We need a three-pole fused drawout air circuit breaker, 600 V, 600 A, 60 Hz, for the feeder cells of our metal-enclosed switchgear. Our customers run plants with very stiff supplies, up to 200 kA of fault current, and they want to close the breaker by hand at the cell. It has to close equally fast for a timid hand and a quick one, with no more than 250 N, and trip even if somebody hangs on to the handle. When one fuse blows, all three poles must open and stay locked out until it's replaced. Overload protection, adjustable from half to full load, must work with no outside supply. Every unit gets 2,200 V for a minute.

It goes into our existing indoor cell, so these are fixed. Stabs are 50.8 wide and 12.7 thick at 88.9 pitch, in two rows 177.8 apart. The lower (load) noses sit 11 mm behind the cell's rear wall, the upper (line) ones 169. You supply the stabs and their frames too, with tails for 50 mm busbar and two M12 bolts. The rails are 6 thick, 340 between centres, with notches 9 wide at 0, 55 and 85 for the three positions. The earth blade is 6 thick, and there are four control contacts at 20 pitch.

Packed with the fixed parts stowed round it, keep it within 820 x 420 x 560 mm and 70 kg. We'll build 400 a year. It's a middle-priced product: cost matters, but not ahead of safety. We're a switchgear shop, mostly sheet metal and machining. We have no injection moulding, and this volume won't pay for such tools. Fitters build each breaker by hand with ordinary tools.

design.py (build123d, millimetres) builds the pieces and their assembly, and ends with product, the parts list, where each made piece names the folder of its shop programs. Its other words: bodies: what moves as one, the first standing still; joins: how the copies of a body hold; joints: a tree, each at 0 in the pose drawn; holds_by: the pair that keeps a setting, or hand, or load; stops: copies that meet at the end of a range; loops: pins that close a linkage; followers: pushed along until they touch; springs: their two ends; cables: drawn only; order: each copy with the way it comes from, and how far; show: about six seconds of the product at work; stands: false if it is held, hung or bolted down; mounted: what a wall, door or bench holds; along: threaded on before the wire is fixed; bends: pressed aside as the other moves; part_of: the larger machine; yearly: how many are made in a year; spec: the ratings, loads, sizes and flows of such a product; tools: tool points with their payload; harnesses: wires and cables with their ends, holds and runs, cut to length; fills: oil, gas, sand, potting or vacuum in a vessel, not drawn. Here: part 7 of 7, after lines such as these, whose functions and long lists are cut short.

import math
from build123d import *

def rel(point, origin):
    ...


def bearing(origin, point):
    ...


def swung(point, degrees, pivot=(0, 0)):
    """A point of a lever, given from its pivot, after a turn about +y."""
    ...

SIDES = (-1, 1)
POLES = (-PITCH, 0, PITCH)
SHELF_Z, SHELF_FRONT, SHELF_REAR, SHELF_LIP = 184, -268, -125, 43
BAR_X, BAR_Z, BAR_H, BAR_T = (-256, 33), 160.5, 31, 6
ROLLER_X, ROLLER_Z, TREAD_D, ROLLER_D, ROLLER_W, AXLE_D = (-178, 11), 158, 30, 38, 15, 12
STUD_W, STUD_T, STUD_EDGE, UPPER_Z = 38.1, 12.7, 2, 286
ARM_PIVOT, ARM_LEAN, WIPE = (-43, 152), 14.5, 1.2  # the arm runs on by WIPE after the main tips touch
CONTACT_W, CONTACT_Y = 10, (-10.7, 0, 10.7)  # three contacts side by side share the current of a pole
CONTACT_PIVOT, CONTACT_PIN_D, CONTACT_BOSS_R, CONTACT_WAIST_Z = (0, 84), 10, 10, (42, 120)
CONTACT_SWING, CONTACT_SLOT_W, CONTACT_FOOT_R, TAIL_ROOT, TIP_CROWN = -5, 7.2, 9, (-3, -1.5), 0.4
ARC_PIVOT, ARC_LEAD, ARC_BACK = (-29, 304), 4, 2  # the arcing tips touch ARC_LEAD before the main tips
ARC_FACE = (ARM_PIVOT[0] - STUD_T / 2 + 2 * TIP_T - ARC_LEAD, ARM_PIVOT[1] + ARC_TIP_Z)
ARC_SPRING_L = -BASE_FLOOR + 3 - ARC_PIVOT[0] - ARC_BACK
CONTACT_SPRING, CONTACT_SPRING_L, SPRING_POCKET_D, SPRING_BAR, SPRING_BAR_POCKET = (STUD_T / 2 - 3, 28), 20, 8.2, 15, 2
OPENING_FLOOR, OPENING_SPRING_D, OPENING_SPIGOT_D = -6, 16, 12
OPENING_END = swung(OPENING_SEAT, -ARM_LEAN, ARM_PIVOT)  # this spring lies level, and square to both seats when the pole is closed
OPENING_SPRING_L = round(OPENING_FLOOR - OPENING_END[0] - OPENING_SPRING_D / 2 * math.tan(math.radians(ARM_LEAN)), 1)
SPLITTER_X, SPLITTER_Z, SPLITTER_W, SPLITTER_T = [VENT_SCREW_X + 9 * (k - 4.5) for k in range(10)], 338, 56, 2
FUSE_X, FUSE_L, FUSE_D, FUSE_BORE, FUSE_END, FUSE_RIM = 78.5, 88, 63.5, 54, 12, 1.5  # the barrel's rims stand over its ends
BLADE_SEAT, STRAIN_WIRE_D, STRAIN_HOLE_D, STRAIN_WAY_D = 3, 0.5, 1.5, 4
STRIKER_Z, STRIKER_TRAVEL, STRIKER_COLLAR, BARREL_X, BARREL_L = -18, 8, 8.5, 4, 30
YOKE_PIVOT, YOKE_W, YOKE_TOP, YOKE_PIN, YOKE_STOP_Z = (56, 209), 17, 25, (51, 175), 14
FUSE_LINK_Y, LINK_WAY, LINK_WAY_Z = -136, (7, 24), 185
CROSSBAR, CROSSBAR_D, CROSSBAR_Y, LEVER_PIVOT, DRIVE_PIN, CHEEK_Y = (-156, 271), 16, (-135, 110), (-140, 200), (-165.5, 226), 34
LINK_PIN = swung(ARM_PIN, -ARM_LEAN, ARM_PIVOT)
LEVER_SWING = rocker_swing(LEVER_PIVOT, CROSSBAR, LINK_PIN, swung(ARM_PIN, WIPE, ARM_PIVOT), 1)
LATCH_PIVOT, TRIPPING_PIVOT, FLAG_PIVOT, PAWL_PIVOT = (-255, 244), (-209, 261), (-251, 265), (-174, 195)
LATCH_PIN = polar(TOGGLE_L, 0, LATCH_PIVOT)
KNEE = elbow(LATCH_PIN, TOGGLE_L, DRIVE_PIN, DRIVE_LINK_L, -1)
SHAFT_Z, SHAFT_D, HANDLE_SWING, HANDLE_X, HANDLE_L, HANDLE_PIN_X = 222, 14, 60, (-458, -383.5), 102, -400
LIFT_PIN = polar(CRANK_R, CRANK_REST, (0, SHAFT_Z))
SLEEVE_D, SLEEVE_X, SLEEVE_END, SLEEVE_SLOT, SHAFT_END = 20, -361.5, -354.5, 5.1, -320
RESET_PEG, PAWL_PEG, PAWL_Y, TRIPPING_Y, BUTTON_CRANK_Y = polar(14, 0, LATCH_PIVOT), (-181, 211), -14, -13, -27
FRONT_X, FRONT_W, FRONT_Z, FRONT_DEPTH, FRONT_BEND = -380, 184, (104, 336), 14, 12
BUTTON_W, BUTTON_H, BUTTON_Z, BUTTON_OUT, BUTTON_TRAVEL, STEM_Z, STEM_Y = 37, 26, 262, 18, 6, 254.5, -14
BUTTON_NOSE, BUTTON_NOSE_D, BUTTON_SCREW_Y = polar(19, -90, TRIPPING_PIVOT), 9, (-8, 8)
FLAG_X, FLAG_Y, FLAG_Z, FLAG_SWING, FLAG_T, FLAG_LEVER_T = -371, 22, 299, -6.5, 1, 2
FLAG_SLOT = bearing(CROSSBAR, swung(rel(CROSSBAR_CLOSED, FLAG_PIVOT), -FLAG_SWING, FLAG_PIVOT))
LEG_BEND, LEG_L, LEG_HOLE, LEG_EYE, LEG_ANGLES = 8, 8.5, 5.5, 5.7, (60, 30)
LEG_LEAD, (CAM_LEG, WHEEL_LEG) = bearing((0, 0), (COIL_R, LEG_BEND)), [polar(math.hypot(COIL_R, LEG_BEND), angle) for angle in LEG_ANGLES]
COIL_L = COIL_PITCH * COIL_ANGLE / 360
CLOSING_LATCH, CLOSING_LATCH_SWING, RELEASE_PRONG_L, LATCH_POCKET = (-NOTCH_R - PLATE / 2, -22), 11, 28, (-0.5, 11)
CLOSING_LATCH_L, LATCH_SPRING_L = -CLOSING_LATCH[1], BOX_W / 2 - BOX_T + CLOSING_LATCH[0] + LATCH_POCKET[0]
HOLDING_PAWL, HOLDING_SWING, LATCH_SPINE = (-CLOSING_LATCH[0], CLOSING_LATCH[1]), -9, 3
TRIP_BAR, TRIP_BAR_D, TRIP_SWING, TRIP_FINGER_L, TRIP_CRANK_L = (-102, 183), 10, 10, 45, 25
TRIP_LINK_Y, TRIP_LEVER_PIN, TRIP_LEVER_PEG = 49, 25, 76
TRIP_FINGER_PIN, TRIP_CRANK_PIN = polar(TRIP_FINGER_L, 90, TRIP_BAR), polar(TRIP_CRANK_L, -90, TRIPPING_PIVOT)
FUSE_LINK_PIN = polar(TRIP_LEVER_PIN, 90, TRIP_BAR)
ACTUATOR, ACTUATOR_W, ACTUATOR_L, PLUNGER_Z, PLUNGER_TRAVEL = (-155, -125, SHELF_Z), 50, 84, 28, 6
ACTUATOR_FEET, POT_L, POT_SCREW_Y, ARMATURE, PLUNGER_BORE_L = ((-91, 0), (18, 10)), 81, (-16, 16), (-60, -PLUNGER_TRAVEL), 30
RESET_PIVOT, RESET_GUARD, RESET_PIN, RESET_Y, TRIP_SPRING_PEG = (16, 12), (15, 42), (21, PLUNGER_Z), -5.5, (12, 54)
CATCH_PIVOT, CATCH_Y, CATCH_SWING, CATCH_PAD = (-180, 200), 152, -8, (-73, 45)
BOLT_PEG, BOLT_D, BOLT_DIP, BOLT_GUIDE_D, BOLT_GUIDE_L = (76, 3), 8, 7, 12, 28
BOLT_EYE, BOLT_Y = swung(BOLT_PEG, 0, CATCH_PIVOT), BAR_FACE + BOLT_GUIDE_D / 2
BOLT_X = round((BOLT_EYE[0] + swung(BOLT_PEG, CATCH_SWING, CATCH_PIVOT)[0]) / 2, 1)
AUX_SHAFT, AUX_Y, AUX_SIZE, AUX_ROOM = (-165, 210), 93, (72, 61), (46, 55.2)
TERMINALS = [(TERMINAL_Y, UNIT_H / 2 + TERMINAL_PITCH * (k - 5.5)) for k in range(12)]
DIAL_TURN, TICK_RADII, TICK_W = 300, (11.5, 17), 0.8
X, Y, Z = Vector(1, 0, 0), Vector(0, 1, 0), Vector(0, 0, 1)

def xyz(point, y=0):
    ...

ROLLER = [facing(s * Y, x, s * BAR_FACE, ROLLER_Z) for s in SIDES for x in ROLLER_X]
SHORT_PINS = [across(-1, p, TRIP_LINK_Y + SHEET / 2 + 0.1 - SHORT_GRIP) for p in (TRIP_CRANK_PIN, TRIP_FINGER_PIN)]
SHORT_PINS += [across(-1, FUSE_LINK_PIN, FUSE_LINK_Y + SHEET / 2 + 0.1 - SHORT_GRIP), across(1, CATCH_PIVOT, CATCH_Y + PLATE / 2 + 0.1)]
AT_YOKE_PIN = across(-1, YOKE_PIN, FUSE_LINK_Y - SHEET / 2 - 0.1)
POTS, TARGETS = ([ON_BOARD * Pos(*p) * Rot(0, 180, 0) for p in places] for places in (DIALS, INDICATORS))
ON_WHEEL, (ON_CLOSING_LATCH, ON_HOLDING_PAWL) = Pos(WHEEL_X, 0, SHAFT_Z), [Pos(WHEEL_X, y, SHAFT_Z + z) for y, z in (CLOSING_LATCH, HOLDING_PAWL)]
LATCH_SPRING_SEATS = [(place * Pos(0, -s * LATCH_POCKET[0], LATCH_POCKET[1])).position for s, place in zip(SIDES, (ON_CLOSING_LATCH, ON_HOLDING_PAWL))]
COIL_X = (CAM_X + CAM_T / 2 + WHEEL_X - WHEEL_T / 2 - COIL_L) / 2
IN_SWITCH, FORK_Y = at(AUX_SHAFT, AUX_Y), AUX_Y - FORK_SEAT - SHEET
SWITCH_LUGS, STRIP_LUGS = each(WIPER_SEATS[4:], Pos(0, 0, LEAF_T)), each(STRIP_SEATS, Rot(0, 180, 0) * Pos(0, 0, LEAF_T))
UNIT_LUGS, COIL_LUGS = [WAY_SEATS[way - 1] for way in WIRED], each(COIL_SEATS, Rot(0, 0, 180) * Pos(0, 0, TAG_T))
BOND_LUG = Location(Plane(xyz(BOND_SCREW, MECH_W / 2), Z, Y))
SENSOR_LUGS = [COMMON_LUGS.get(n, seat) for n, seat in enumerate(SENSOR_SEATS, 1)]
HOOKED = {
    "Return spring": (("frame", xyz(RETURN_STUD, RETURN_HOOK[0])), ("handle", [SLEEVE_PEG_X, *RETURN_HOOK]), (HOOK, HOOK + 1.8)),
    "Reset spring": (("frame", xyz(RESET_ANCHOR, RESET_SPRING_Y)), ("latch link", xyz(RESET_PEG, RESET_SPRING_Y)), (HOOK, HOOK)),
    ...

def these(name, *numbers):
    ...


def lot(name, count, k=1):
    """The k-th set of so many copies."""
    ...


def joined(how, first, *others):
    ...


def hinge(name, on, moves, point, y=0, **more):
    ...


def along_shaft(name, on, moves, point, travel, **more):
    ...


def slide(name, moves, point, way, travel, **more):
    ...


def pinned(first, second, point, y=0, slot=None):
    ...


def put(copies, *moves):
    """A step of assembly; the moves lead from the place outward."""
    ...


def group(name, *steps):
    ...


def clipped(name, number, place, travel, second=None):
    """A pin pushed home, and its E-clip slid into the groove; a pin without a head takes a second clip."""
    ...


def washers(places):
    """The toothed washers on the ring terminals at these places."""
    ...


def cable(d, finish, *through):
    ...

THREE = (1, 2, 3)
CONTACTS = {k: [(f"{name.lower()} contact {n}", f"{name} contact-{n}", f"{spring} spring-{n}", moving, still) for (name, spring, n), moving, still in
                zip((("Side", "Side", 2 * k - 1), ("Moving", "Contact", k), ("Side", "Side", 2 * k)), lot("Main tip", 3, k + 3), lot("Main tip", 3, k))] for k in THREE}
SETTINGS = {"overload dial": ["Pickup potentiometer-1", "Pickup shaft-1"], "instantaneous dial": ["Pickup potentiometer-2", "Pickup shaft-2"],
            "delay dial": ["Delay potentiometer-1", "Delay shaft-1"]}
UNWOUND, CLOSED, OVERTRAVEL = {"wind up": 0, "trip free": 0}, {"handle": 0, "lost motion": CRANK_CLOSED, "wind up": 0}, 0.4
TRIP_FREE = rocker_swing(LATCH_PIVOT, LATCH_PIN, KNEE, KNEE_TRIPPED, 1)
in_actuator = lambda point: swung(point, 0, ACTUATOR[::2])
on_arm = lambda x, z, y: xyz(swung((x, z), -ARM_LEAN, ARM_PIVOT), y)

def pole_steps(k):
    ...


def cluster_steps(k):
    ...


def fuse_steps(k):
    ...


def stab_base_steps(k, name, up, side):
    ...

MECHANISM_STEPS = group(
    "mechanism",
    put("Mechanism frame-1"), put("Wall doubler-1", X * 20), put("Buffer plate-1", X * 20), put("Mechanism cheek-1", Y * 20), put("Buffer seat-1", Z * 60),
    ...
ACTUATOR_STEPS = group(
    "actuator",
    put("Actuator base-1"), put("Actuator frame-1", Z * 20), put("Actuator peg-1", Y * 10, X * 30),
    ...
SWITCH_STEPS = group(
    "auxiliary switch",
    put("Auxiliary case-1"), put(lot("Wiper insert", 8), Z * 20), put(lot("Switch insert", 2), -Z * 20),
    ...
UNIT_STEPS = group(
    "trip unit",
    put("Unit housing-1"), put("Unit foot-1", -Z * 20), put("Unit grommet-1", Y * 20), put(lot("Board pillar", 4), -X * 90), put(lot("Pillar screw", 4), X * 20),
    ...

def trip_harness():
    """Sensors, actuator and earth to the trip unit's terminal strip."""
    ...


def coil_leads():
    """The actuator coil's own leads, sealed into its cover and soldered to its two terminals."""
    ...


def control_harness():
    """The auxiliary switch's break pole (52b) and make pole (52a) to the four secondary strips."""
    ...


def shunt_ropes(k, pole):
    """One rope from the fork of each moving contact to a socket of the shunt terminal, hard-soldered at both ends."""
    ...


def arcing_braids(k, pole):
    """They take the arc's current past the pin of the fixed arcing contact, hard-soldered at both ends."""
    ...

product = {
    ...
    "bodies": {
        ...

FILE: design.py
        "tripping lever": ["Tripping shaft-1", "Tripping hub-1", "Tripping hub pin-1", "Tripping lever-1", "Button crank-1", "Trip crank-1", "Short pin-1", "Short pin clip-1"],
        "trip button": ["Button stem-1", "Trip button-1", *lot("Button screw", 2)],
        "trip bar": ["Trip bar-1", "Trip bar stud-1", "Floating stud-1", *lot("Trip finger", 3), "Trip lever-1", "Short peg-1", *these("Short pin", 2, 3), *these("Short pin clip", 2, 3)],
        "trip link": ["Trip link-1"],
        "fuse link": ["Fuse link-1"],
        "fuse yoke": ["Fuse yoke-1", "Fuse paddle-1", *lot("Paddle screw", 2), "Yoke pin-1", "Yoke pin clip-1", "Yoke spacer-1"],
        "plunger": ["Plunger-1", "Plunger rod-1", "Plunger pin-1"],
        "reset lever": ["Reset hub-1", *lot("Reset lever", 2), "Blade seat-1", "Reset blade-1", *lot("Blade screw", 2)],
        "auxiliary shaft": ["Auxiliary shaft-1", "Auxiliary rotor-1", "Rotor stud-1", *lot("Auxiliary bridge", 4), "Auxiliary fork-1", "Fork washer-1", "Fork screw-1"],
        "catch": ["Catch lever-1", "Catch pad-1", *these("Spring peg", 1, 4, 5)],
        "catch bolt": ["Catch bolt-1"],
        **{f"link {k}": [f"Operating link-{k}", f"Wipe eccentric-{k}"] for k in THREE},
        **{f"arm {k}": [f"Contact arm-{k}", f"Spring seat-{k}", f"Spring spigot-{k}", f"Opening spring-{k}", f"Pole pin-{k + 3}", *these("Pole pin clip", k + 3, k + 9),
                        f"Spring bar-{k}", f"Contact pin-{k}"] for k in THREE},
        **{body: [bar, tip, f"Arcing horn-{k}", f"Arcing tip-{k + 3}", *lot("Horn screw", 2, k)] for k in THREE for body, bar, _, tip, _ in CONTACTS[k][1:2]},
        **{body: [bar, tip] for k in THREE for body, bar, _, tip, _ in CONTACTS[k][::2]},
        **{f"arcing contact {k}": [f"Fixed arcing contact-{k}", f"Arcing tip-{k}"] for k in THREE},
        **{f"striker {k}": [f"Striker-{k}"] for k in THREE},
        **{dial: [shaft, f"Setting dial-{k}"] for k, (dial, (_, shaft)) in enumerate(SETTINGS.items(), 1)},
    },
    # Threads in metal that have no conical washer or lock nut, and clamp no wire, take a medium thread locker
    "joins": [
        # MIG welds in the carriage and the mechanism frame, TIG on the levers
        *joined("weld", "Shelf-1", "Left side plate-1", "Right side plate-1"),
        *joined("weld", "Tie bar-1", "Left side plate-1", "Right side plate-1"),
        *joined("weld", "Roller bar-1", "Right side plate-1", "Rail hook-1"),
        *joined("weld", "Roller bar-2", "Left side plate-1", "Rail hook-2", "Bolt guide-1"),
        *joined("weld", "Catch lever-1", "Catch pad-1"),
        *joined("weld", "Mechanism frame-1", "Mechanism cheek-1", "Wall doubler-1", "Buffer plate-1"),
        *joined("weld", "Mechanism cheek-1", "Wall doubler-1", "Buffer plate-1", "Buffer seat-1", "Bite block-1"),
        *joined("weld", "Buffer plate-1", "Buffer seat-1"),
        *joined("weld", "Box back-1", "Left box half-1", "Right box half-1"),
        *joined("weld", "Breaker lever-1", "Crossbar collar-1"),
        *joined("weld", "Left box half-1", "Right box half-1", *lot("Box tab", 2)),
        *joined("weld", "Lift crank-1", "Handle shaft-1", "Lift pin-1", "Crank anvil-1"),
        *joined("weld", "Latch shaft-1", "Closing latch-1"),
        *joined("weld", "Latch shaft-2", "Holding pawl-1"),
        *joined("weld", "Latch hub-1", *lot("Latch link", 2)),
        *joined("weld", "Drive hub-1", *lot("Drive link", 2)),
        *joined("weld", "Lever hub-1", "Pawl-1"),
        *joined("weld", "Lever hub-2", *lot("Breaker lever", 2)),
        *joined("weld", "Lever hub-3", "Flag lever-1"),
        *joined("weld", "Tripping hub-1", "Tripping lever-1", "Button crank-1"),
        *joined("weld", "Tripping shaft-1", "Trip crank-1"),
        *joined("weld", "Trip bar-1", *lot("Trip finger", 3), "Trip lever-1"),
        *joined("weld", "Actuator base-1", "Actuator frame-1"),
        *joined("weld", "Unit saddle-1", "Unit platform-1"),
        *joined("weld", "Unit housing-1", "Unit foot-1"),
        *joined("weld", "Front screen-1", "Catch hood-1", *lot("Screen spacer", 4)),
        *[join for half in lot("Reset lever", 2) for join in joined("weld", half, "Reset hub-1", "Blade seat-1")],
        *[join for n in (1, 2) for join in joined("press", f"Roller bar-{n}", *lot("Roller axle", 2, n), f"Levering pin-{n}")],
        *[[f"Spring peg-{n}", host, "stake"] for n, host in enumerate(("Catch lever-1", "Latch link-2", "Pawl-1", "Catch lever-1", "Catch lever-1"), 1)],
        *joined("stake", "Catch bracket-1", "Bracket peg-1"),
        *joined("stake", "Trip lever-1", "Short peg-1"),
        *joined("stake", "Actuator frame-1", "Actuator peg-1"),
        *joined("stake", "Right box half-1", "Return stud-1"),
        *joined("press", "Earth bracket-1", "Earth dowel-1"),
        *joined("press", "Mechanism frame-1", "Shaft bush-1", "Tripping bush-1"),
        *joined("press", "Buffer seat-1", "Tripping bush-2"),
        *joined("press", "Shelf-1", *lot("Mechanism dowel", 2)),
        *joined("press", "Middle link-1", *lot("Toggle bush", 2)),
        *joined("press", "Drive hub-1", *lot("Toggle bush", 2, 2)),
        *joined("press", "Latch roller-1", "Needle cup-1"),
        *joined("press", "Handle sleeve-1", "Handle pin-1", "Handle stop pin-1", "Sleeve peg-1"),
        *joined("press", "Spring arbor-1", "Driving pin-1"),
        *joined("press", "Wheel pin-1", "Handle shaft-1", "Latch wheel-1"),
        *joined("press", "Secondary block-1", *lot("Strip insert", 4)),
        *joined("press", "Auxiliary case-1", *lot("Wiper insert", 8), *lot("Switch insert", 2)),
        *joined("press", "Auxiliary rotor-1", "Auxiliary shaft-1", "Rotor stud-1"),
        *joined("press", "Actuator cover-1", *lot("Coil insert", 2)),  # pressed in hot
        *[join for n in (1, 2) for join in joined("press", f"Phase barrier-{n}", *lot("Barrier pin", 2, n))],
        *joined("press", "Tripping shaft-1", "Tripping hub pin-1"),
        *joined("press", "Trip bar-1", "Trip bar stud-1", "Floating stud-1"),
        *joined("press", "Fuse tray-1", *lot("Yoke stud", 2)),
        *joined("press", "Plunger rod-1", "Plunger-1", "Plunger pin-1"),
        *joined("glue", "Auxiliary rotor-1", *lot("Auxiliary bridge", 4)),
        *joined("glue", "Buffer plate-1", "Buffer-1"),
        *joined("glue", "Buffer seat-1", "Closing buffer-1"),
        *joined("glue", "Flag lever-1", "Flag-1"),
        *joined("glue", "Actuator bobbin-1", "Actuator coil-1"),  # wound on it and impregnated
        *joined("solder", "Trip board-1", *[body for body, _ in SETTINGS.values()], *lot("Unit terminal", len(TERMINALS)), "Test block-1", *lot("Trip indicator", 2)),
        # Only ribbons and striker cups are soft soldered; the other seams of the poles, fuses and stabs are silver brazed by torch
        *[join for k in THREE for join in (
            *joined("overmould", f"Pole base-{k}", *lot("Pole insert", 2, k), *lot("Small insert", 4, k)),
            *joined("weld", f"Contact arm-{k}", f"Spring seat-{k}", f"Spring bar-{k}"),
            *joined("press", f"Contact arm-{k}", f"Contact pin-{k}"),
            *joined("press", f"Spring seat-{k}", f"Spring spigot-{k}"),
            *joined("press", f"Shunt terminal-{k}", f"Sensor pin-{k}"),
            *joined("solder", f"Upper stud-{k}", f"Upper head-{k}", *lot("Main tip", 3, k)),
            *joined("solder", f"Lower stud-{k}", f"Lower head-{k}"),
            *[[tip, bar, "solder"] for _, bar, _, tip, _ in CONTACTS[k]],
            *joined("solder", f"Fixed arcing contact-{k}", f"Arcing tip-{k}"),
            *joined("solder", f"Arcing horn-{k}", f"Arcing tip-{k + 3}"),
            *joined("glue", f"Sensor core-{k}", f"Sensor winding-{k}"),  # wound on the core's resin coat
            *joined("glue", f"Sensor potting-{k}", f"Sensor winding-{k}", f"Sensor body-{k}"),  # the potting is poured round them
            *joined("glue", f"Sensor body-{k}", f"Sensor pad-{k}"),
            *joined("press", f"Sensor body-{k}", *lot("Sensor insert", 2, k)),
            *joined("solder", f"Sensor winding-{k}", *lot("Sensor insert", 2, k)),
            *joined("press", f"Striker cup-{k}", f"Sand seal-{k}"),
            *joined("solder", f"Fuse front end-{k}", f"Fuse front blade-{k}", f"Striker cup-{k}", *lot("Fuse ribbon", 5, k)),
            *joined("solder", f"Fuse rear end-{k}", f"Fuse rear blade-{k}", *lot("Fuse ribbon", 5, k)),
            *joined("glue", f"Fuse barrel-{k}", f"Fuse front end-{k}", f"Fuse rear end-{k}"),
            *joined("glue", f"Fuse rear end-{k}", f"Fill plug-{k}"),  # screwed in with a sealant that keeps the sand dry
            *joined("press", f"Fuse front end-{k}", f"Fuse pin-{2 * k - 1}"),
            *joined("press", f"Fuse rear end-{k}", f"Fuse pin-{2 * k}"))],
        *[join for n, name in enumerate(lot("Line stab", 3) + lot("Load stab", 3), 1) for join in joined("solder", name, f"Stab pad-{n}", *lot("Stab cleat", 2, n))],
    ],
    # Shaft and toggle run in PTFE-lined bushes, the other pivots in grease. The closing spring gives 9.4 J, and closing takes 5.2 with 0.2 of friction on the pins;
    #   at the contacts' peak load the spring has 8 N m, and the poles take 6.5 without friction. Each pole then has 120 N on its main tips, and 2.8 of wipe
    "joints": [
        along_shaft("handle", "frame", "handle", (FRONT_X, 0, SHAFT_Z), [0, HANDLE_SWING], after={**UNWOUND, "lost motion": 0}),
        along_shaft("lost motion", "handle", "spring arbor", (SLEEVE_X, 0, SHAFT_Z), [0, HANDLE_SWING], after={**UNWOUND, "handle": 0}),
        along_shaft("wind up", "spring arbor", "lift crank", ON_WHEEL.position, [-HANDLE_SWING, 0], after={"handle": HANDLE_SWING, "lost motion": 0, "trip free": 0}),
        along_shaft("closing latch", "frame", "closing latch", ON_CLOSING_LATCH.position, [0, CLOSING_LATCH_SWING]),
        along_shaft("holding pawl", "frame", "holding pawl", ON_HOLDING_PAWL.position, [HOLDING_SWING, 0]),
        {"name": "lift link", "type": "turn-slide", "on": "lift crank", "moves": "lift link", "at": [KNEE[0], *LIFT_PIN], "axis": [1, 0, 0]},
        slide("trip button", "trip button", [FRONT_X, 0, BUTTON_Z], X, BUTTON_TRAVEL),
        hinge("tripping lever", "frame", "tripping lever", TRIPPING_PIVOT),
        hinge("trip link", "tripping lever", "trip link", TRIP_CRANK_PIN, TRIP_LINK_Y),
        hinge("trip bar", "frame", "trip bar", TRIP_BAR),
        hinge("fuse link", "trip bar", "fuse link", FUSE_LINK_PIN, FUSE_LINK_Y),
        hinge("fuse yoke", "frame", "fuse yoke", YOKE_PIVOT),
        hinge("trip free", "frame", "latch link", LATCH_PIVOT, range=[TRIP_FREE, 0], after={**CLOSED, "trip button": BUTTON_TRAVEL}),
        hinge("toggle", "latch link", "middle link", LATCH_PIN),
        hinge("latch roller", "latch link", "latch roller", LATCH_PIN, TRIPPING_Y),
        hinge("knee", "middle link", "drive link", KNEE),
        hinge("breaker lever", "frame", "breaker lever", LEVER_PIVOT, range=[0, LEVER_SWING + OVERTRAVEL], after={**UNWOUND, "lost motion": 0}),
        hinge("pawl", "frame", "pawl", PAWL_PIVOT, range=[0, 14]),
        hinge("flag", "frame", "flag", FLAG_PIVOT),
        hinge("auxiliary switch", "frame", "auxiliary shaft", AUX_SHAFT, AUX_Y),
        slide("plunger", "plunger", [ACTUATOR[0], ACTUATOR[1], SHELF_Z + PLUNGER_Z], X, PLUNGER_TRAVEL, after={**CLOSED, "trip free": 0, "trip button": BUTTON_TRAVEL}),
        hinge("reset lever", "frame", "reset lever", in_actuator(RESET_PIVOT), ACTUATOR[1]),
        hinge("position catch", "frame", "catch", CATCH_PIVOT, CATCH_Y, range=[CATCH_SWING, 0], after={"trip button": BUTTON_TRAVEL}),
        slide("catch bolt", "catch bolt", [BOLT_X, BOLT_Y, BAR_Z], Z, swung(BOLT_PEG, CATCH_SWING)[1] - BOLT_PEG[1], after={"trip button": BUTTON_TRAVEL}),
        *[joint for k, y in enumerate(POLES, 1) for joint in (
            hinge(f"link {k}", "breaker lever", f"link {k}", CROSSBAR, y),
            hinge(f"arm {k}", "frame", f"arm {k}", ARM_PIVOT, y),
            *[hinge(f"wipe of {body}", f"arm {k}", body, swung(CONTACT_PIVOT, -ARM_LEAN, ARM_PIVOT), y + beside, range=[CONTACT_SWING, 0])
              for (body, *_), beside in zip(CONTACTS[k], CONTACT_Y)],
            hinge(f"arcing contact {k}", "frame", f"arcing contact {k}", ARC_PIVOT, y, range=[0, 8]),
            slide(f"striker {k}", f"striker {k}", [FUSE_X, y, UPPER_Z + STRIKER_Z], -X, STRIKER_TRAVEL, after={"trip button": BUTTON_TRAVEL},
                  holds_by="load"))],  # its strain wire holds it in until the fuse blows
        *[{"name": dial, "type": "hinge", "on": "frame", "moves": dial, "at": list((place * Pos(0, 0, 10)).position), "axis": [1, 0, 0], "range": [-DIAL_TURN / 2, DIAL_TURN / 2],
           "holds_by": pair} for (dial, pair), place in zip(SETTINGS.items(), POTS)],
        *[hinge(f"roller {n}", "frame", f"roller {n}", (place.position.X, ROLLER_Z), place.position.Y) for n, place in enumerate(ROLLER, 1)],
    ],
    "loops": [
        *[{**pinned("drive link", "lift link", KNEE, LIFT_PIN[0] + s * 6), "type": "slot", "axis": [1, 0, 0], "along": [0, 1, 0]} for s in SIDES],  # both ends of the lift link's upper bore
        pinned("trip button", "tripping lever", BUTTON_NOSE, BUTTON_CRANK_Y, slot=90),
        pinned("drive link", "breaker lever", DRIVE_PIN),
        *[pinned(f"link {k}", f"arm {k}", LINK_PIN, y) for k, y in enumerate(POLES, 1)],
        pinned("flag", "breaker lever", CROSSBAR, FLAG_Y, slot=FLAG_SLOT),
        pinned("auxiliary shaft", "breaker lever", CROSSBAR, FORK_Y, slot=bearing(AUX_SHAFT, CROSSBAR)),
        pinned("catch bolt", "catch", BOLT_EYE, BOLT_Y, slot=0),
        pinned("trip link", "trip bar", TRIP_FINGER_PIN, TRIP_LINK_Y),
        pinned("fuse link", "fuse yoke", YOKE_PIN, FUSE_LINK_Y),
        pinned("reset lever", "plunger", in_actuator(RESET_PIN), ACTUATOR[1] + RESET_Y, slot=bearing(RESET_PIVOT, RESET_PIN)),
    ],
    "followers": [
        {"joint": "pawl", "between": ["Pawl-1", "Knee pin-1"], "toward": -1},
        {"joint": "closing latch", "between": ["Closing latch-1", "Latch wheel-1", "Release cam-1"], "toward": -1},
        {"joint": "holding pawl", "between": ["Holding pawl-1", "Latch wheel-1", "Release cam-1"], "toward": 1},
        *[{"joint": f"wipe of {body}", "between": tips, "toward": 1} for k in THREE for body, _, _, *tips in CONTACTS[k]],
        *[{"joint": f"arcing contact {k}", "between": [f"Arcing tip-{k}", f"Arcing tip-{k + 3}"], "toward": -1} for k in THREE],
    ],
    "stops": [
        *[{"joint": "handle", "at": end, "between": ["Handle stop pin-1", "Face plate-1"]} for end in (0, HANDLE_SWING)],
        *[{"joint": "lost motion", "at": end, "between": ["Driving pin-1", "Handle sleeve-1"]} for end in (0, HANDLE_SWING)],
        *[{"joint": "wind up", "at": end, "between": ["Wheel pin-1", "Spring arbor-1"]} for end in (0, -HANDLE_SWING)],
        {"joint": "trip button", "at": 0, "between": ["Trip crank-1", "Bite screw-1"]},
        {"joint": "trip button", "at": BUTTON_TRAVEL, "between": ["Button stem-1", "Mechanism frame-1"]},
        {"joint": "breaker lever", "at": 0, "between": ["Operating link-2", "Buffer-1"]},
        {"joint": "trip free", "at": 0, "between": ["Latch link-1", "Anchor pin-3"]},
        {"joint": "plunger", "at": 0, "between": ["Plunger-1", "Pole piece-1"]},
        {"joint": "plunger", "at": PLUNGER_TRAVEL, "between": ["Plunger-1", "Actuator frame-1"]},
        *[{"joint": "position catch", "at": end, "between": ["Catch lever-1", "Shelf-1"]} for end in (0, CATCH_SWING)],
        *[{"joint": f"striker {k}", "at": 0, "between": [f"Striker-{k}", f"Striker cup-{k}"]} for k in THREE],
        *[{"joint": f"striker {k}", "at": STRIKER_TRAVEL, "between": [f"Striker-{k}", f"Fuse front end-{k}"]} for k in THREE],
    ],
    "bends": [["Reset blade-1", "Crossbar-1"], *[[wiper, f"Auxiliary bridge-{n}"] for n in (1, 2, 3, 4) for wiper in lot("Auxiliary wiper", 2, n)]],

    "springs": [
        {"copy": "Closing spring-1", "from": ["spring arbor", [COIL_X - LEG_BEND - LEG_L, CAM_LEG[0], SHAFT_Z + CAM_LEG[1]]],
         "to": ["lift crank", [COIL_X + COIL_L + LEG_BEND + LEG_L, WHEEL_LEG[0], SHAFT_Z + WHEEL_LEG[1]]]},
        *[{"copy": copy, "from": [body, list(seat)], "to": ["frame", list(seat + s * Y * LATCH_SPRING_L)]}
          for copy, body, s, seat in zip(lot("Latch spring", 2), ("closing latch", "holding pawl"), SIDES, LATCH_SPRING_SEATS)],
        *[{"copy": f"{name}-1", "from": start, "to": end} for name, (start, end, _) in HOOKED.items()],
        {"copy": "Plunger spring-1", "from": ["frame", xyz(in_actuator((ARMATURE[0], PLUNGER_Z)), ACTUATOR[1])],
         "to": ["plunger", xyz(in_actuator((ARMATURE[0] + PLUNGER_BORE_L, PLUNGER_Z)), ACTUATOR[1])]},
        *[spring for k, y in enumerate(POLES, 1) for spring in (
            *[{"copy": copy, "from": [f"arm {k}", on_arm(CONTACT_SPRING[0] + CONTACT_SPRING_L, CONTACT_SPRING[1], y + beside)],
               "to": [body, on_arm(*CONTACT_SPRING, y + beside)]} for (body, _, copy, *_), beside in zip(CONTACTS[k], CONTACT_Y)],
            {"copy": f"Opening spring-{k}", "from": ["frame", [OPENING_FLOOR, y, OPENING_END[1]]], "to": [f"arm {k}", [OPENING_FLOOR - OPENING_SPRING_L, y, OPENING_END[1]]]},
            {"copy": f"Arcing spring-{k}", "from": [f"arcing contact {k}", [ARC_PIVOT[0] + ARC_BACK, y, ARC_FACE[1]]], "to": ["frame", [ARC_PIVOT[0] + ARC_BACK + ARC_SPRING_L, y, ARC_FACE[1]]]},
            {"copy": f"Striker spring-{k}", "from": [f"striker {k}", [FUSE_X + BARREL_X + STRIKER_TRAVEL + 2, y, UPPER_Z + STRIKER_Z]],
             "to": ["frame", [FUSE_X + BARREL_X + BARREL_L - 2, y, UPPER_Z + STRIKER_Z]]})],
    ],
    # Main circuit, 600 V 600 A 60 Hz from the cell: upper cluster, fuse, upper stud, main tips, three moving contacts with a shunt rope each,
    #   shunt terminal, sensor bar, lower stud, lower cluster.
    #   At the 80 kA that a fuse lets through, the loop presses a pole's main tips home with about 1100 N, against 800 N that would blow them apart.
    #   The arc's current leaves the upper head by two braids, the fixed arcing contact, the arcing tips and the horn.
    #   In each fuse a strain wire lies beside the ribbons; it melts after them and frees the striker.
    # Trip circuit, with no outside supply: three sensors give 5 A at 600 A. They stand in star: one AWG16 wire from each to ways 12, 9 and 6 of the trip unit's
    #   terminal strip, whose pins are soldered in the board, and a common wire from sensor to sensor and on to way 3. All ends are ring terminals under toothed
    #   washers, with no plug and no fuse, as a sensor's circuit must never open. Ways 4 and 2 give the 24 V 0.6 A pulse to the actuator's two terminals (AWG18).
    # Signal circuit, 250 V from the cell and fused there at 10 A: four secondary strips, four AWG14 wires with a number sleeve at each end,
    #   one break and one make pole of the auxiliary switch; its other two poles are spare.
    # Earth: the cell's blade, the earth contact, the panel, the carriage; an AWG16 wire from the mechanism's plated cheek to way 1 earths the sensors' star point.
    "harnesses": [trip_harness(), coil_leads(), control_harness(), *[lay(k, y) for lay in (shunt_ropes, arcing_braids) for k, y in enumerate(POLES, 1)]],
    "cables": [  # the strain wires, which hold the strikers back
        *[cable(STRAIN_WIRE_D, "stainless steel", (f"striker {k}", (FUSE_X + BARREL_X + STRIKER_TRAVEL + 1, y, UPPER_Z + STRIKER_Z), X), ("frame", (FUSE_X + FUSE_L, y, UPPER_Z + STRIKER_Z), X))
          for k, y in enumerate(POLES, 1)],
    ],
    "order": [
        put("Panel-1"),
        *[step for k in THREE for step in (pole_steps(k), put(f"@pole {k}", -X * 260))],
        put(lot("Pole washer", 6), X * 80), put(lot("Pole bolt", 6), X * 90),
        put(lot("Phase barrier", 2), -X * 150), put(lot("Barrier pin", 4), Y * 15),
        put(lot("Lifting plate", 2), -X * 40), put(lot("Lifting plate bolt", 4), -X * 80), put(lot("Lifting plate nut", 4), X * 30),
        group("earth contact", put("Earth bracket-1"), put("Earth dowel-1", Z * 20), put("Earth spacer-1", -Z * 40), put("Earth finger-1", -Z * 40),
              put("Earth spring-1", Z * 20), put("Earth pin-1", Z * 50), put("Earth pin nut-1", -Z * 30)),
        put("@earth contact", X * 80), put("Earth nut-1", -Z * 40), put("Earth bolt-1", -X * 30),
        group("carriage", put("Shelf-1"), put("Left side plate-1", Y * 20), put("Tie bar-1", -Z * 40), put("Right side plate-1", -Y * 20),
              *[put(f"{name}-{n}", s * Y * 30) for name in ("Roller bar", "Rail hook") for n, s in enumerate(SIDES, 1)], put("Bolt guide-1", Y * 30),
              put("Levering pin-1", -Y * 30), put("Levering pin-2", Y * 30),
              *[put(lot(name, 2, n), s * Y * 40) for name in ("Roller", "Roller axle") for n, s in enumerate(SIDES, 1)],
              put(lot("Cable gland", 2), -Z * 50),
              group("trip bar", put("Trip bar-1"), put("Trip finger-2", Y * 120), put("Trip finger-3", Y * 30), put("Trip finger-1", -Y * 40), put("Trip lever-1", -Y * 30),
                    put("Short peg-1", -Y * 20)),
              put("@trip bar", Z * 100), put("Trip bar stud-1", -Y * 30), put("Floating stud-1", Y * 30), put("Catch bolt-1", Z * 60),
              group("catch", put("Catch lever-1"), put("Catch pad-1", Z * 20), put(these("Spring peg", 1, 4), -Y * 30), put("Spring peg-5", Y * 30),
                    group("catch bracket", put("Catch bracket-1"), put("Bracket peg-1", -Y * 30)), put("@catch bracket", -Y * 40),
                    *clipped("Short pin", 4, SHORT_PINS[3], 20), put("Catch spring-1", -Y * 30)),
              put("@catch", -Y * 9.5, -X * 30, Z * 120), put(lot("Catch screw", 2), Z * 10, -Y * 30),
              ACTUATOR_STEPS, put("@actuator", Z * 120), put(lot("Actuator screw", 2), -Z * 60), put("Trip spring-1", Z * 40),
              MECHANISM_STEPS, put("@mechanism", Z * 140), put(lot("Mechanism dowel", 2), -Z * 30),
              put(lot("Mechanism bolt", 4), Z * 20), put(lot("Mechanism nut", 4), -Z * 50), *clipped("Short pin", 2, SHORT_PINS[1], 20),
              SWITCH_STEPS, put("@auxiliary switch", Z * 120), put(lot("Switch screw", 2), -Z * 60),
              put(lot("Cable clip", 2, 2), -Y * 30), put(lot("Clip screw", 2, 2), -Y * 30)),
        put("Cable gland-3", X * 30), put("@carriage", -X * 260),
        put(lot("Frame bolt", 4), -X * 24, -Z * 120), put(lot("Frame bolt", 4, 2), -X * 24, Z * 180), put(lot("Frame nut", 4), X * 30),
        put("Fuse link-1", Vector(xyz(rel(YOKE_PIN, FUSE_LINK_PIN)))), *clipped("Short pin", 3, SHORT_PINS[2], 60),
        put("Crossbar-1", Y * 330), put("Collar screw-1", Z * 30),  # each pole's wipe is now gauged, and set with its eccentric
        group("fuse tray", put("Fuse tray-1"),
              group("fuse yoke", put("Fuse yoke-1"), put("Fuse paddle-1", Z * 20), put(lot("Paddle screw", 2), -Z * 30)),
              put("@fuse yoke", Z * 100), put("Yoke stud-1", -Y * 40), put("Yoke stud-2", Y * 40), put(lot("Yoke stop", 2), -Y * 40), put(lot("Yoke stop nut", 2), Y * 20),
              group("secondary block", put("Secondary block-1"), put(lot("Strip insert", 4), -Z * 20)),
              put("@secondary block", -Z * 30), put(lot("Secondary block screw", 2), -Z * 30),
              put("Fuse support-1", X * 30), put(lot("Support washer", 2), X * 20), put(lot("Support bolt", 2), X * 40), put(lot("Support nut", 2), -X * 20, Z * 100),
              # The tray now lies beside the panel, at the control harness's tail
              put(lot("Secondary strip", 4), -Z * 30), put(washers(STRIP_LUGS), -Z * 30), put(lot("Strip screw", 4), -Z * 30)),
        *[step for k in (4, 5, 6) for step in (cluster_steps(k), put(f"@cluster {k}", X * 60))], put(lot("Cluster screw", 3, 2), X * 70),
        put("@fuse tray", X * 120), put(lot("Frame nut", 4, 2), X * 30), put("Cable clip-5", X * 30), put("Panel clip screw-1", X * 30),
        put("Yoke spacer-1", -Z * 20), *clipped("Yoke pin", 1, AT_YOKE_PIN, 40),
        *[step for k in THREE for step in (fuse_steps(k), put(f"@fuse {k}", X * 3, Z * 27, X * 10, Z * 60))],
        put(lot("Front fuse washer", 3) + lot("Rear fuse washer", 3), Z * 30), put(lot("Fuse lock washer", 3), Z * 30),
        put(lot("Front fuse bolt", 3) + lot("Rear fuse bolt", 3), Z * 50),
        put(lot("Front fuse washer", 3, 2), -Z * 15, X * 6, Y * 260), put(lot("Front fuse nut", 3), -Z * 15, X * 6, Y * 260),
        *[step for k in THREE for step in (cluster_steps(k), put(f"@cluster {k}", X * 60))], put(lot("Cluster screw", 3), X * 70),
        *[step for k in THREE for step in (
            group(f"chute {k}", put(f"Arc chute-{k}"), put(lot("Splitter plate", len(SPLITTER_X), k), Z * 120), put(f"Chute vent-{k}", Z * 20), put(lot("Vent screw", 2, k), Z * 20)),
            put(f"@chute {k}", Z * 270))],
        put(lot("Chute washer", 6), -X * 20), put(lot("Chute screw", 6), -X * 140),  # in service a spanner frees them from above, and they lift out with the chute
        put("Front plate-1", -X * 70), put("Face plate-1", -X * 60), put(lot("Face screw", 2), -X * 60), put("Handle-1", -X * 60), put("Handle pin-1", Y * 40),
        put(lot("Solder tag", 2), Z * 20), put(washers(COIL_LUGS), Z * 20), put(lot("Coil terminal screw", 2), Z * 20),
        put(washers(SENSOR_LUGS), -X * 30), put(lot("Sensor terminal screw", 6), -X * 30), put(washers([BOND_LUG]), Y * 30), put("Bonding screw-1", Y * 30),
        group("saddle", put("Unit saddle-1"), put("Unit platform-1", Z * 20)),
        put(lot("Nut strip", 2), Z * 30), put("@saddle", Z * 50), put(lot("Saddle bolt", 2), -Y * 30), put(lot("Saddle bolt", 2, 2), Y * 30),
        put(lot("Cable clip", 2), Z * 20), put(lot("Clip screw", 2), Z * 20),
        UNIT_STEPS, put("@trip unit", Z * 200), put(lot("Housing screw", 2), Z * 30), put(lot("Housing nut", 2), -Z * 20),
        put(washers(UNIT_LUGS), -X * 30), put(lot("Unit terminal screw", len(TERMINALS)), -X * 30),
        group("front screen", put("Front screen-1"), put("Catch hood-1", X * 30), put(lot("Screen spacer", 4), X * 20)),
        put("@front screen", -X * 46, -Z * 330), put(lot("Screen screw", 4), -X * 40),  # its plated spacers earth it on the carriage
        stab_base_steps(1, "Line", -X, Z),
        group("rails", put("@Line stabs"), put(["Left rail plate-1", "Right rail plate-1"], X * 60),
              put(lot("Base washer", 4), -X * 50), put(lot("Base bolt", 4), -X * 60), put(lot("Base nut", 4), X * 30),
              put(these("Lug washer", 1, 3, 5), Z * 70), put(lot("Lug screw", 3), Z * 100), put(these("Lug washer", 2, 4, 6), -Z * 90), put(lot("Lug nut", 3), -Z * 90)),
        put("@rails", -Z * 160),
        stab_base_steps(2, "Load", Z, X),
        group("stand", put("Stab stand-1"), put("@Load stabs", Z * 60), put(lot("Stand washer", 4), Z * 60), put(lot("Base bolt", 4, 2), Z * 60), put(lot("Base nut", 4, 2), -Z * 60)),
        put("@stand", X * 190),
    ],
    "show": [
        {"move": {"handle": HANDLE_SWING, "lost motion": 0, "wind up": -HANDLE_SWING, "trip free": 0}, "seconds": 1.1},
        {"move": {"handle": HANDLE_SWING, "lost motion": 0, **UNWOUND}, "seconds": 0.6},
        {"move": {**CLOSED, "trip free": 0}, "seconds": 0.8},
        {"move": {**CLOSED, "trip free": 0, "trip button": BUTTON_TRAVEL, "plunger": PLUNGER_TRAVEL}, "seconds": 0.9},
        {"move": {**CLOSED, "trip free": TRIP_FREE, "plunger": 0}, "seconds": 0.6},  # the crossbar resets the plunger through the blade
        {"move": {"handle": 0, "lost motion": 0, "wind up": 0, "breaker lever": 0}, "seconds": 0.8},
        {"move": {"position catch": CATCH_SWING}, "seconds": 0.5},
        {"move": {"position catch": 0}, "seconds": 0.4},
        {"move": {"trip button": 0}, "seconds": 0.4},
    ],
    "stands": False,
    # The running rails and their notches belong to the switchgear's cell; on them the breaker is levered 85 from connected to disconnected
    # In the cell both are bolted behind its rear wall, at x = 73, noses to the front: the load stabs' 11 behind the wall, the line stabs' 169
    "mounted": ["Panel-1", "Left rail plate-1", "Right rail plate-1", "Stab stand-1"],
    "fills": [{"in": f"Fuse barrel-{k}", "of": "quartz sand", "litres": 0.14} for k in THREE],
    "spec": {
        "volts": 600, "amps": 600, "hz": 60, "ka": 200, "watts_lost": 250, "cooling": "AN", "ip": "IP00",
        "grams": 60000,  # an estimate, with the cell's fixed parts
        "mates": [["Sensor body-1", "CT window 40"], ["Sensor bar-1", "bar 40x10"],
                  *[[ring, "finger cluster for a flat stab 12.7 thick"] for ring in lot("Cluster ring", 6)],
                  ["Earth finger-1", "earth blade 6 thick"], ["Secondary block-1", "secondary contacts, 4 ways at 20"],
                  ["Roller-1", "cell rail 6 thick, gauge 340, 290 long at least"], ["Catch bolt-1", "notches in the cell rail, 9 wide, at 0, 55 and 85"],
                  ["Line stab-2", "bar end 50"], ["Load stab-2", "bar end 50"]],
        "loads": [{"joint": "handle", "newtons": 220}, {"joint": "trip button", "newtons": 60},
                  *[{"on": pin, "newtons": 600, "way": [1, 0, 0]} for pin in lot("Levering pin", 2)],
                  *[{"on": plate, "newtons": 450, "way": [0, 0, 1]} for plate in lot("Lifting plate", 2)]],
        "swap": {"pull": [-1, 0, 0], "grip": "Levering pin-1", "release": "position catch", "live": False, "tools": True},
        "work": [{"drive": "handle", "by": "hand", "out": "arm 2", "travel": ARM_LEAN + 1}, {"drive": "trip button", "by": "finger", "out": "trip bar", "travel": TRIP_SWING - 1}],
    },
}
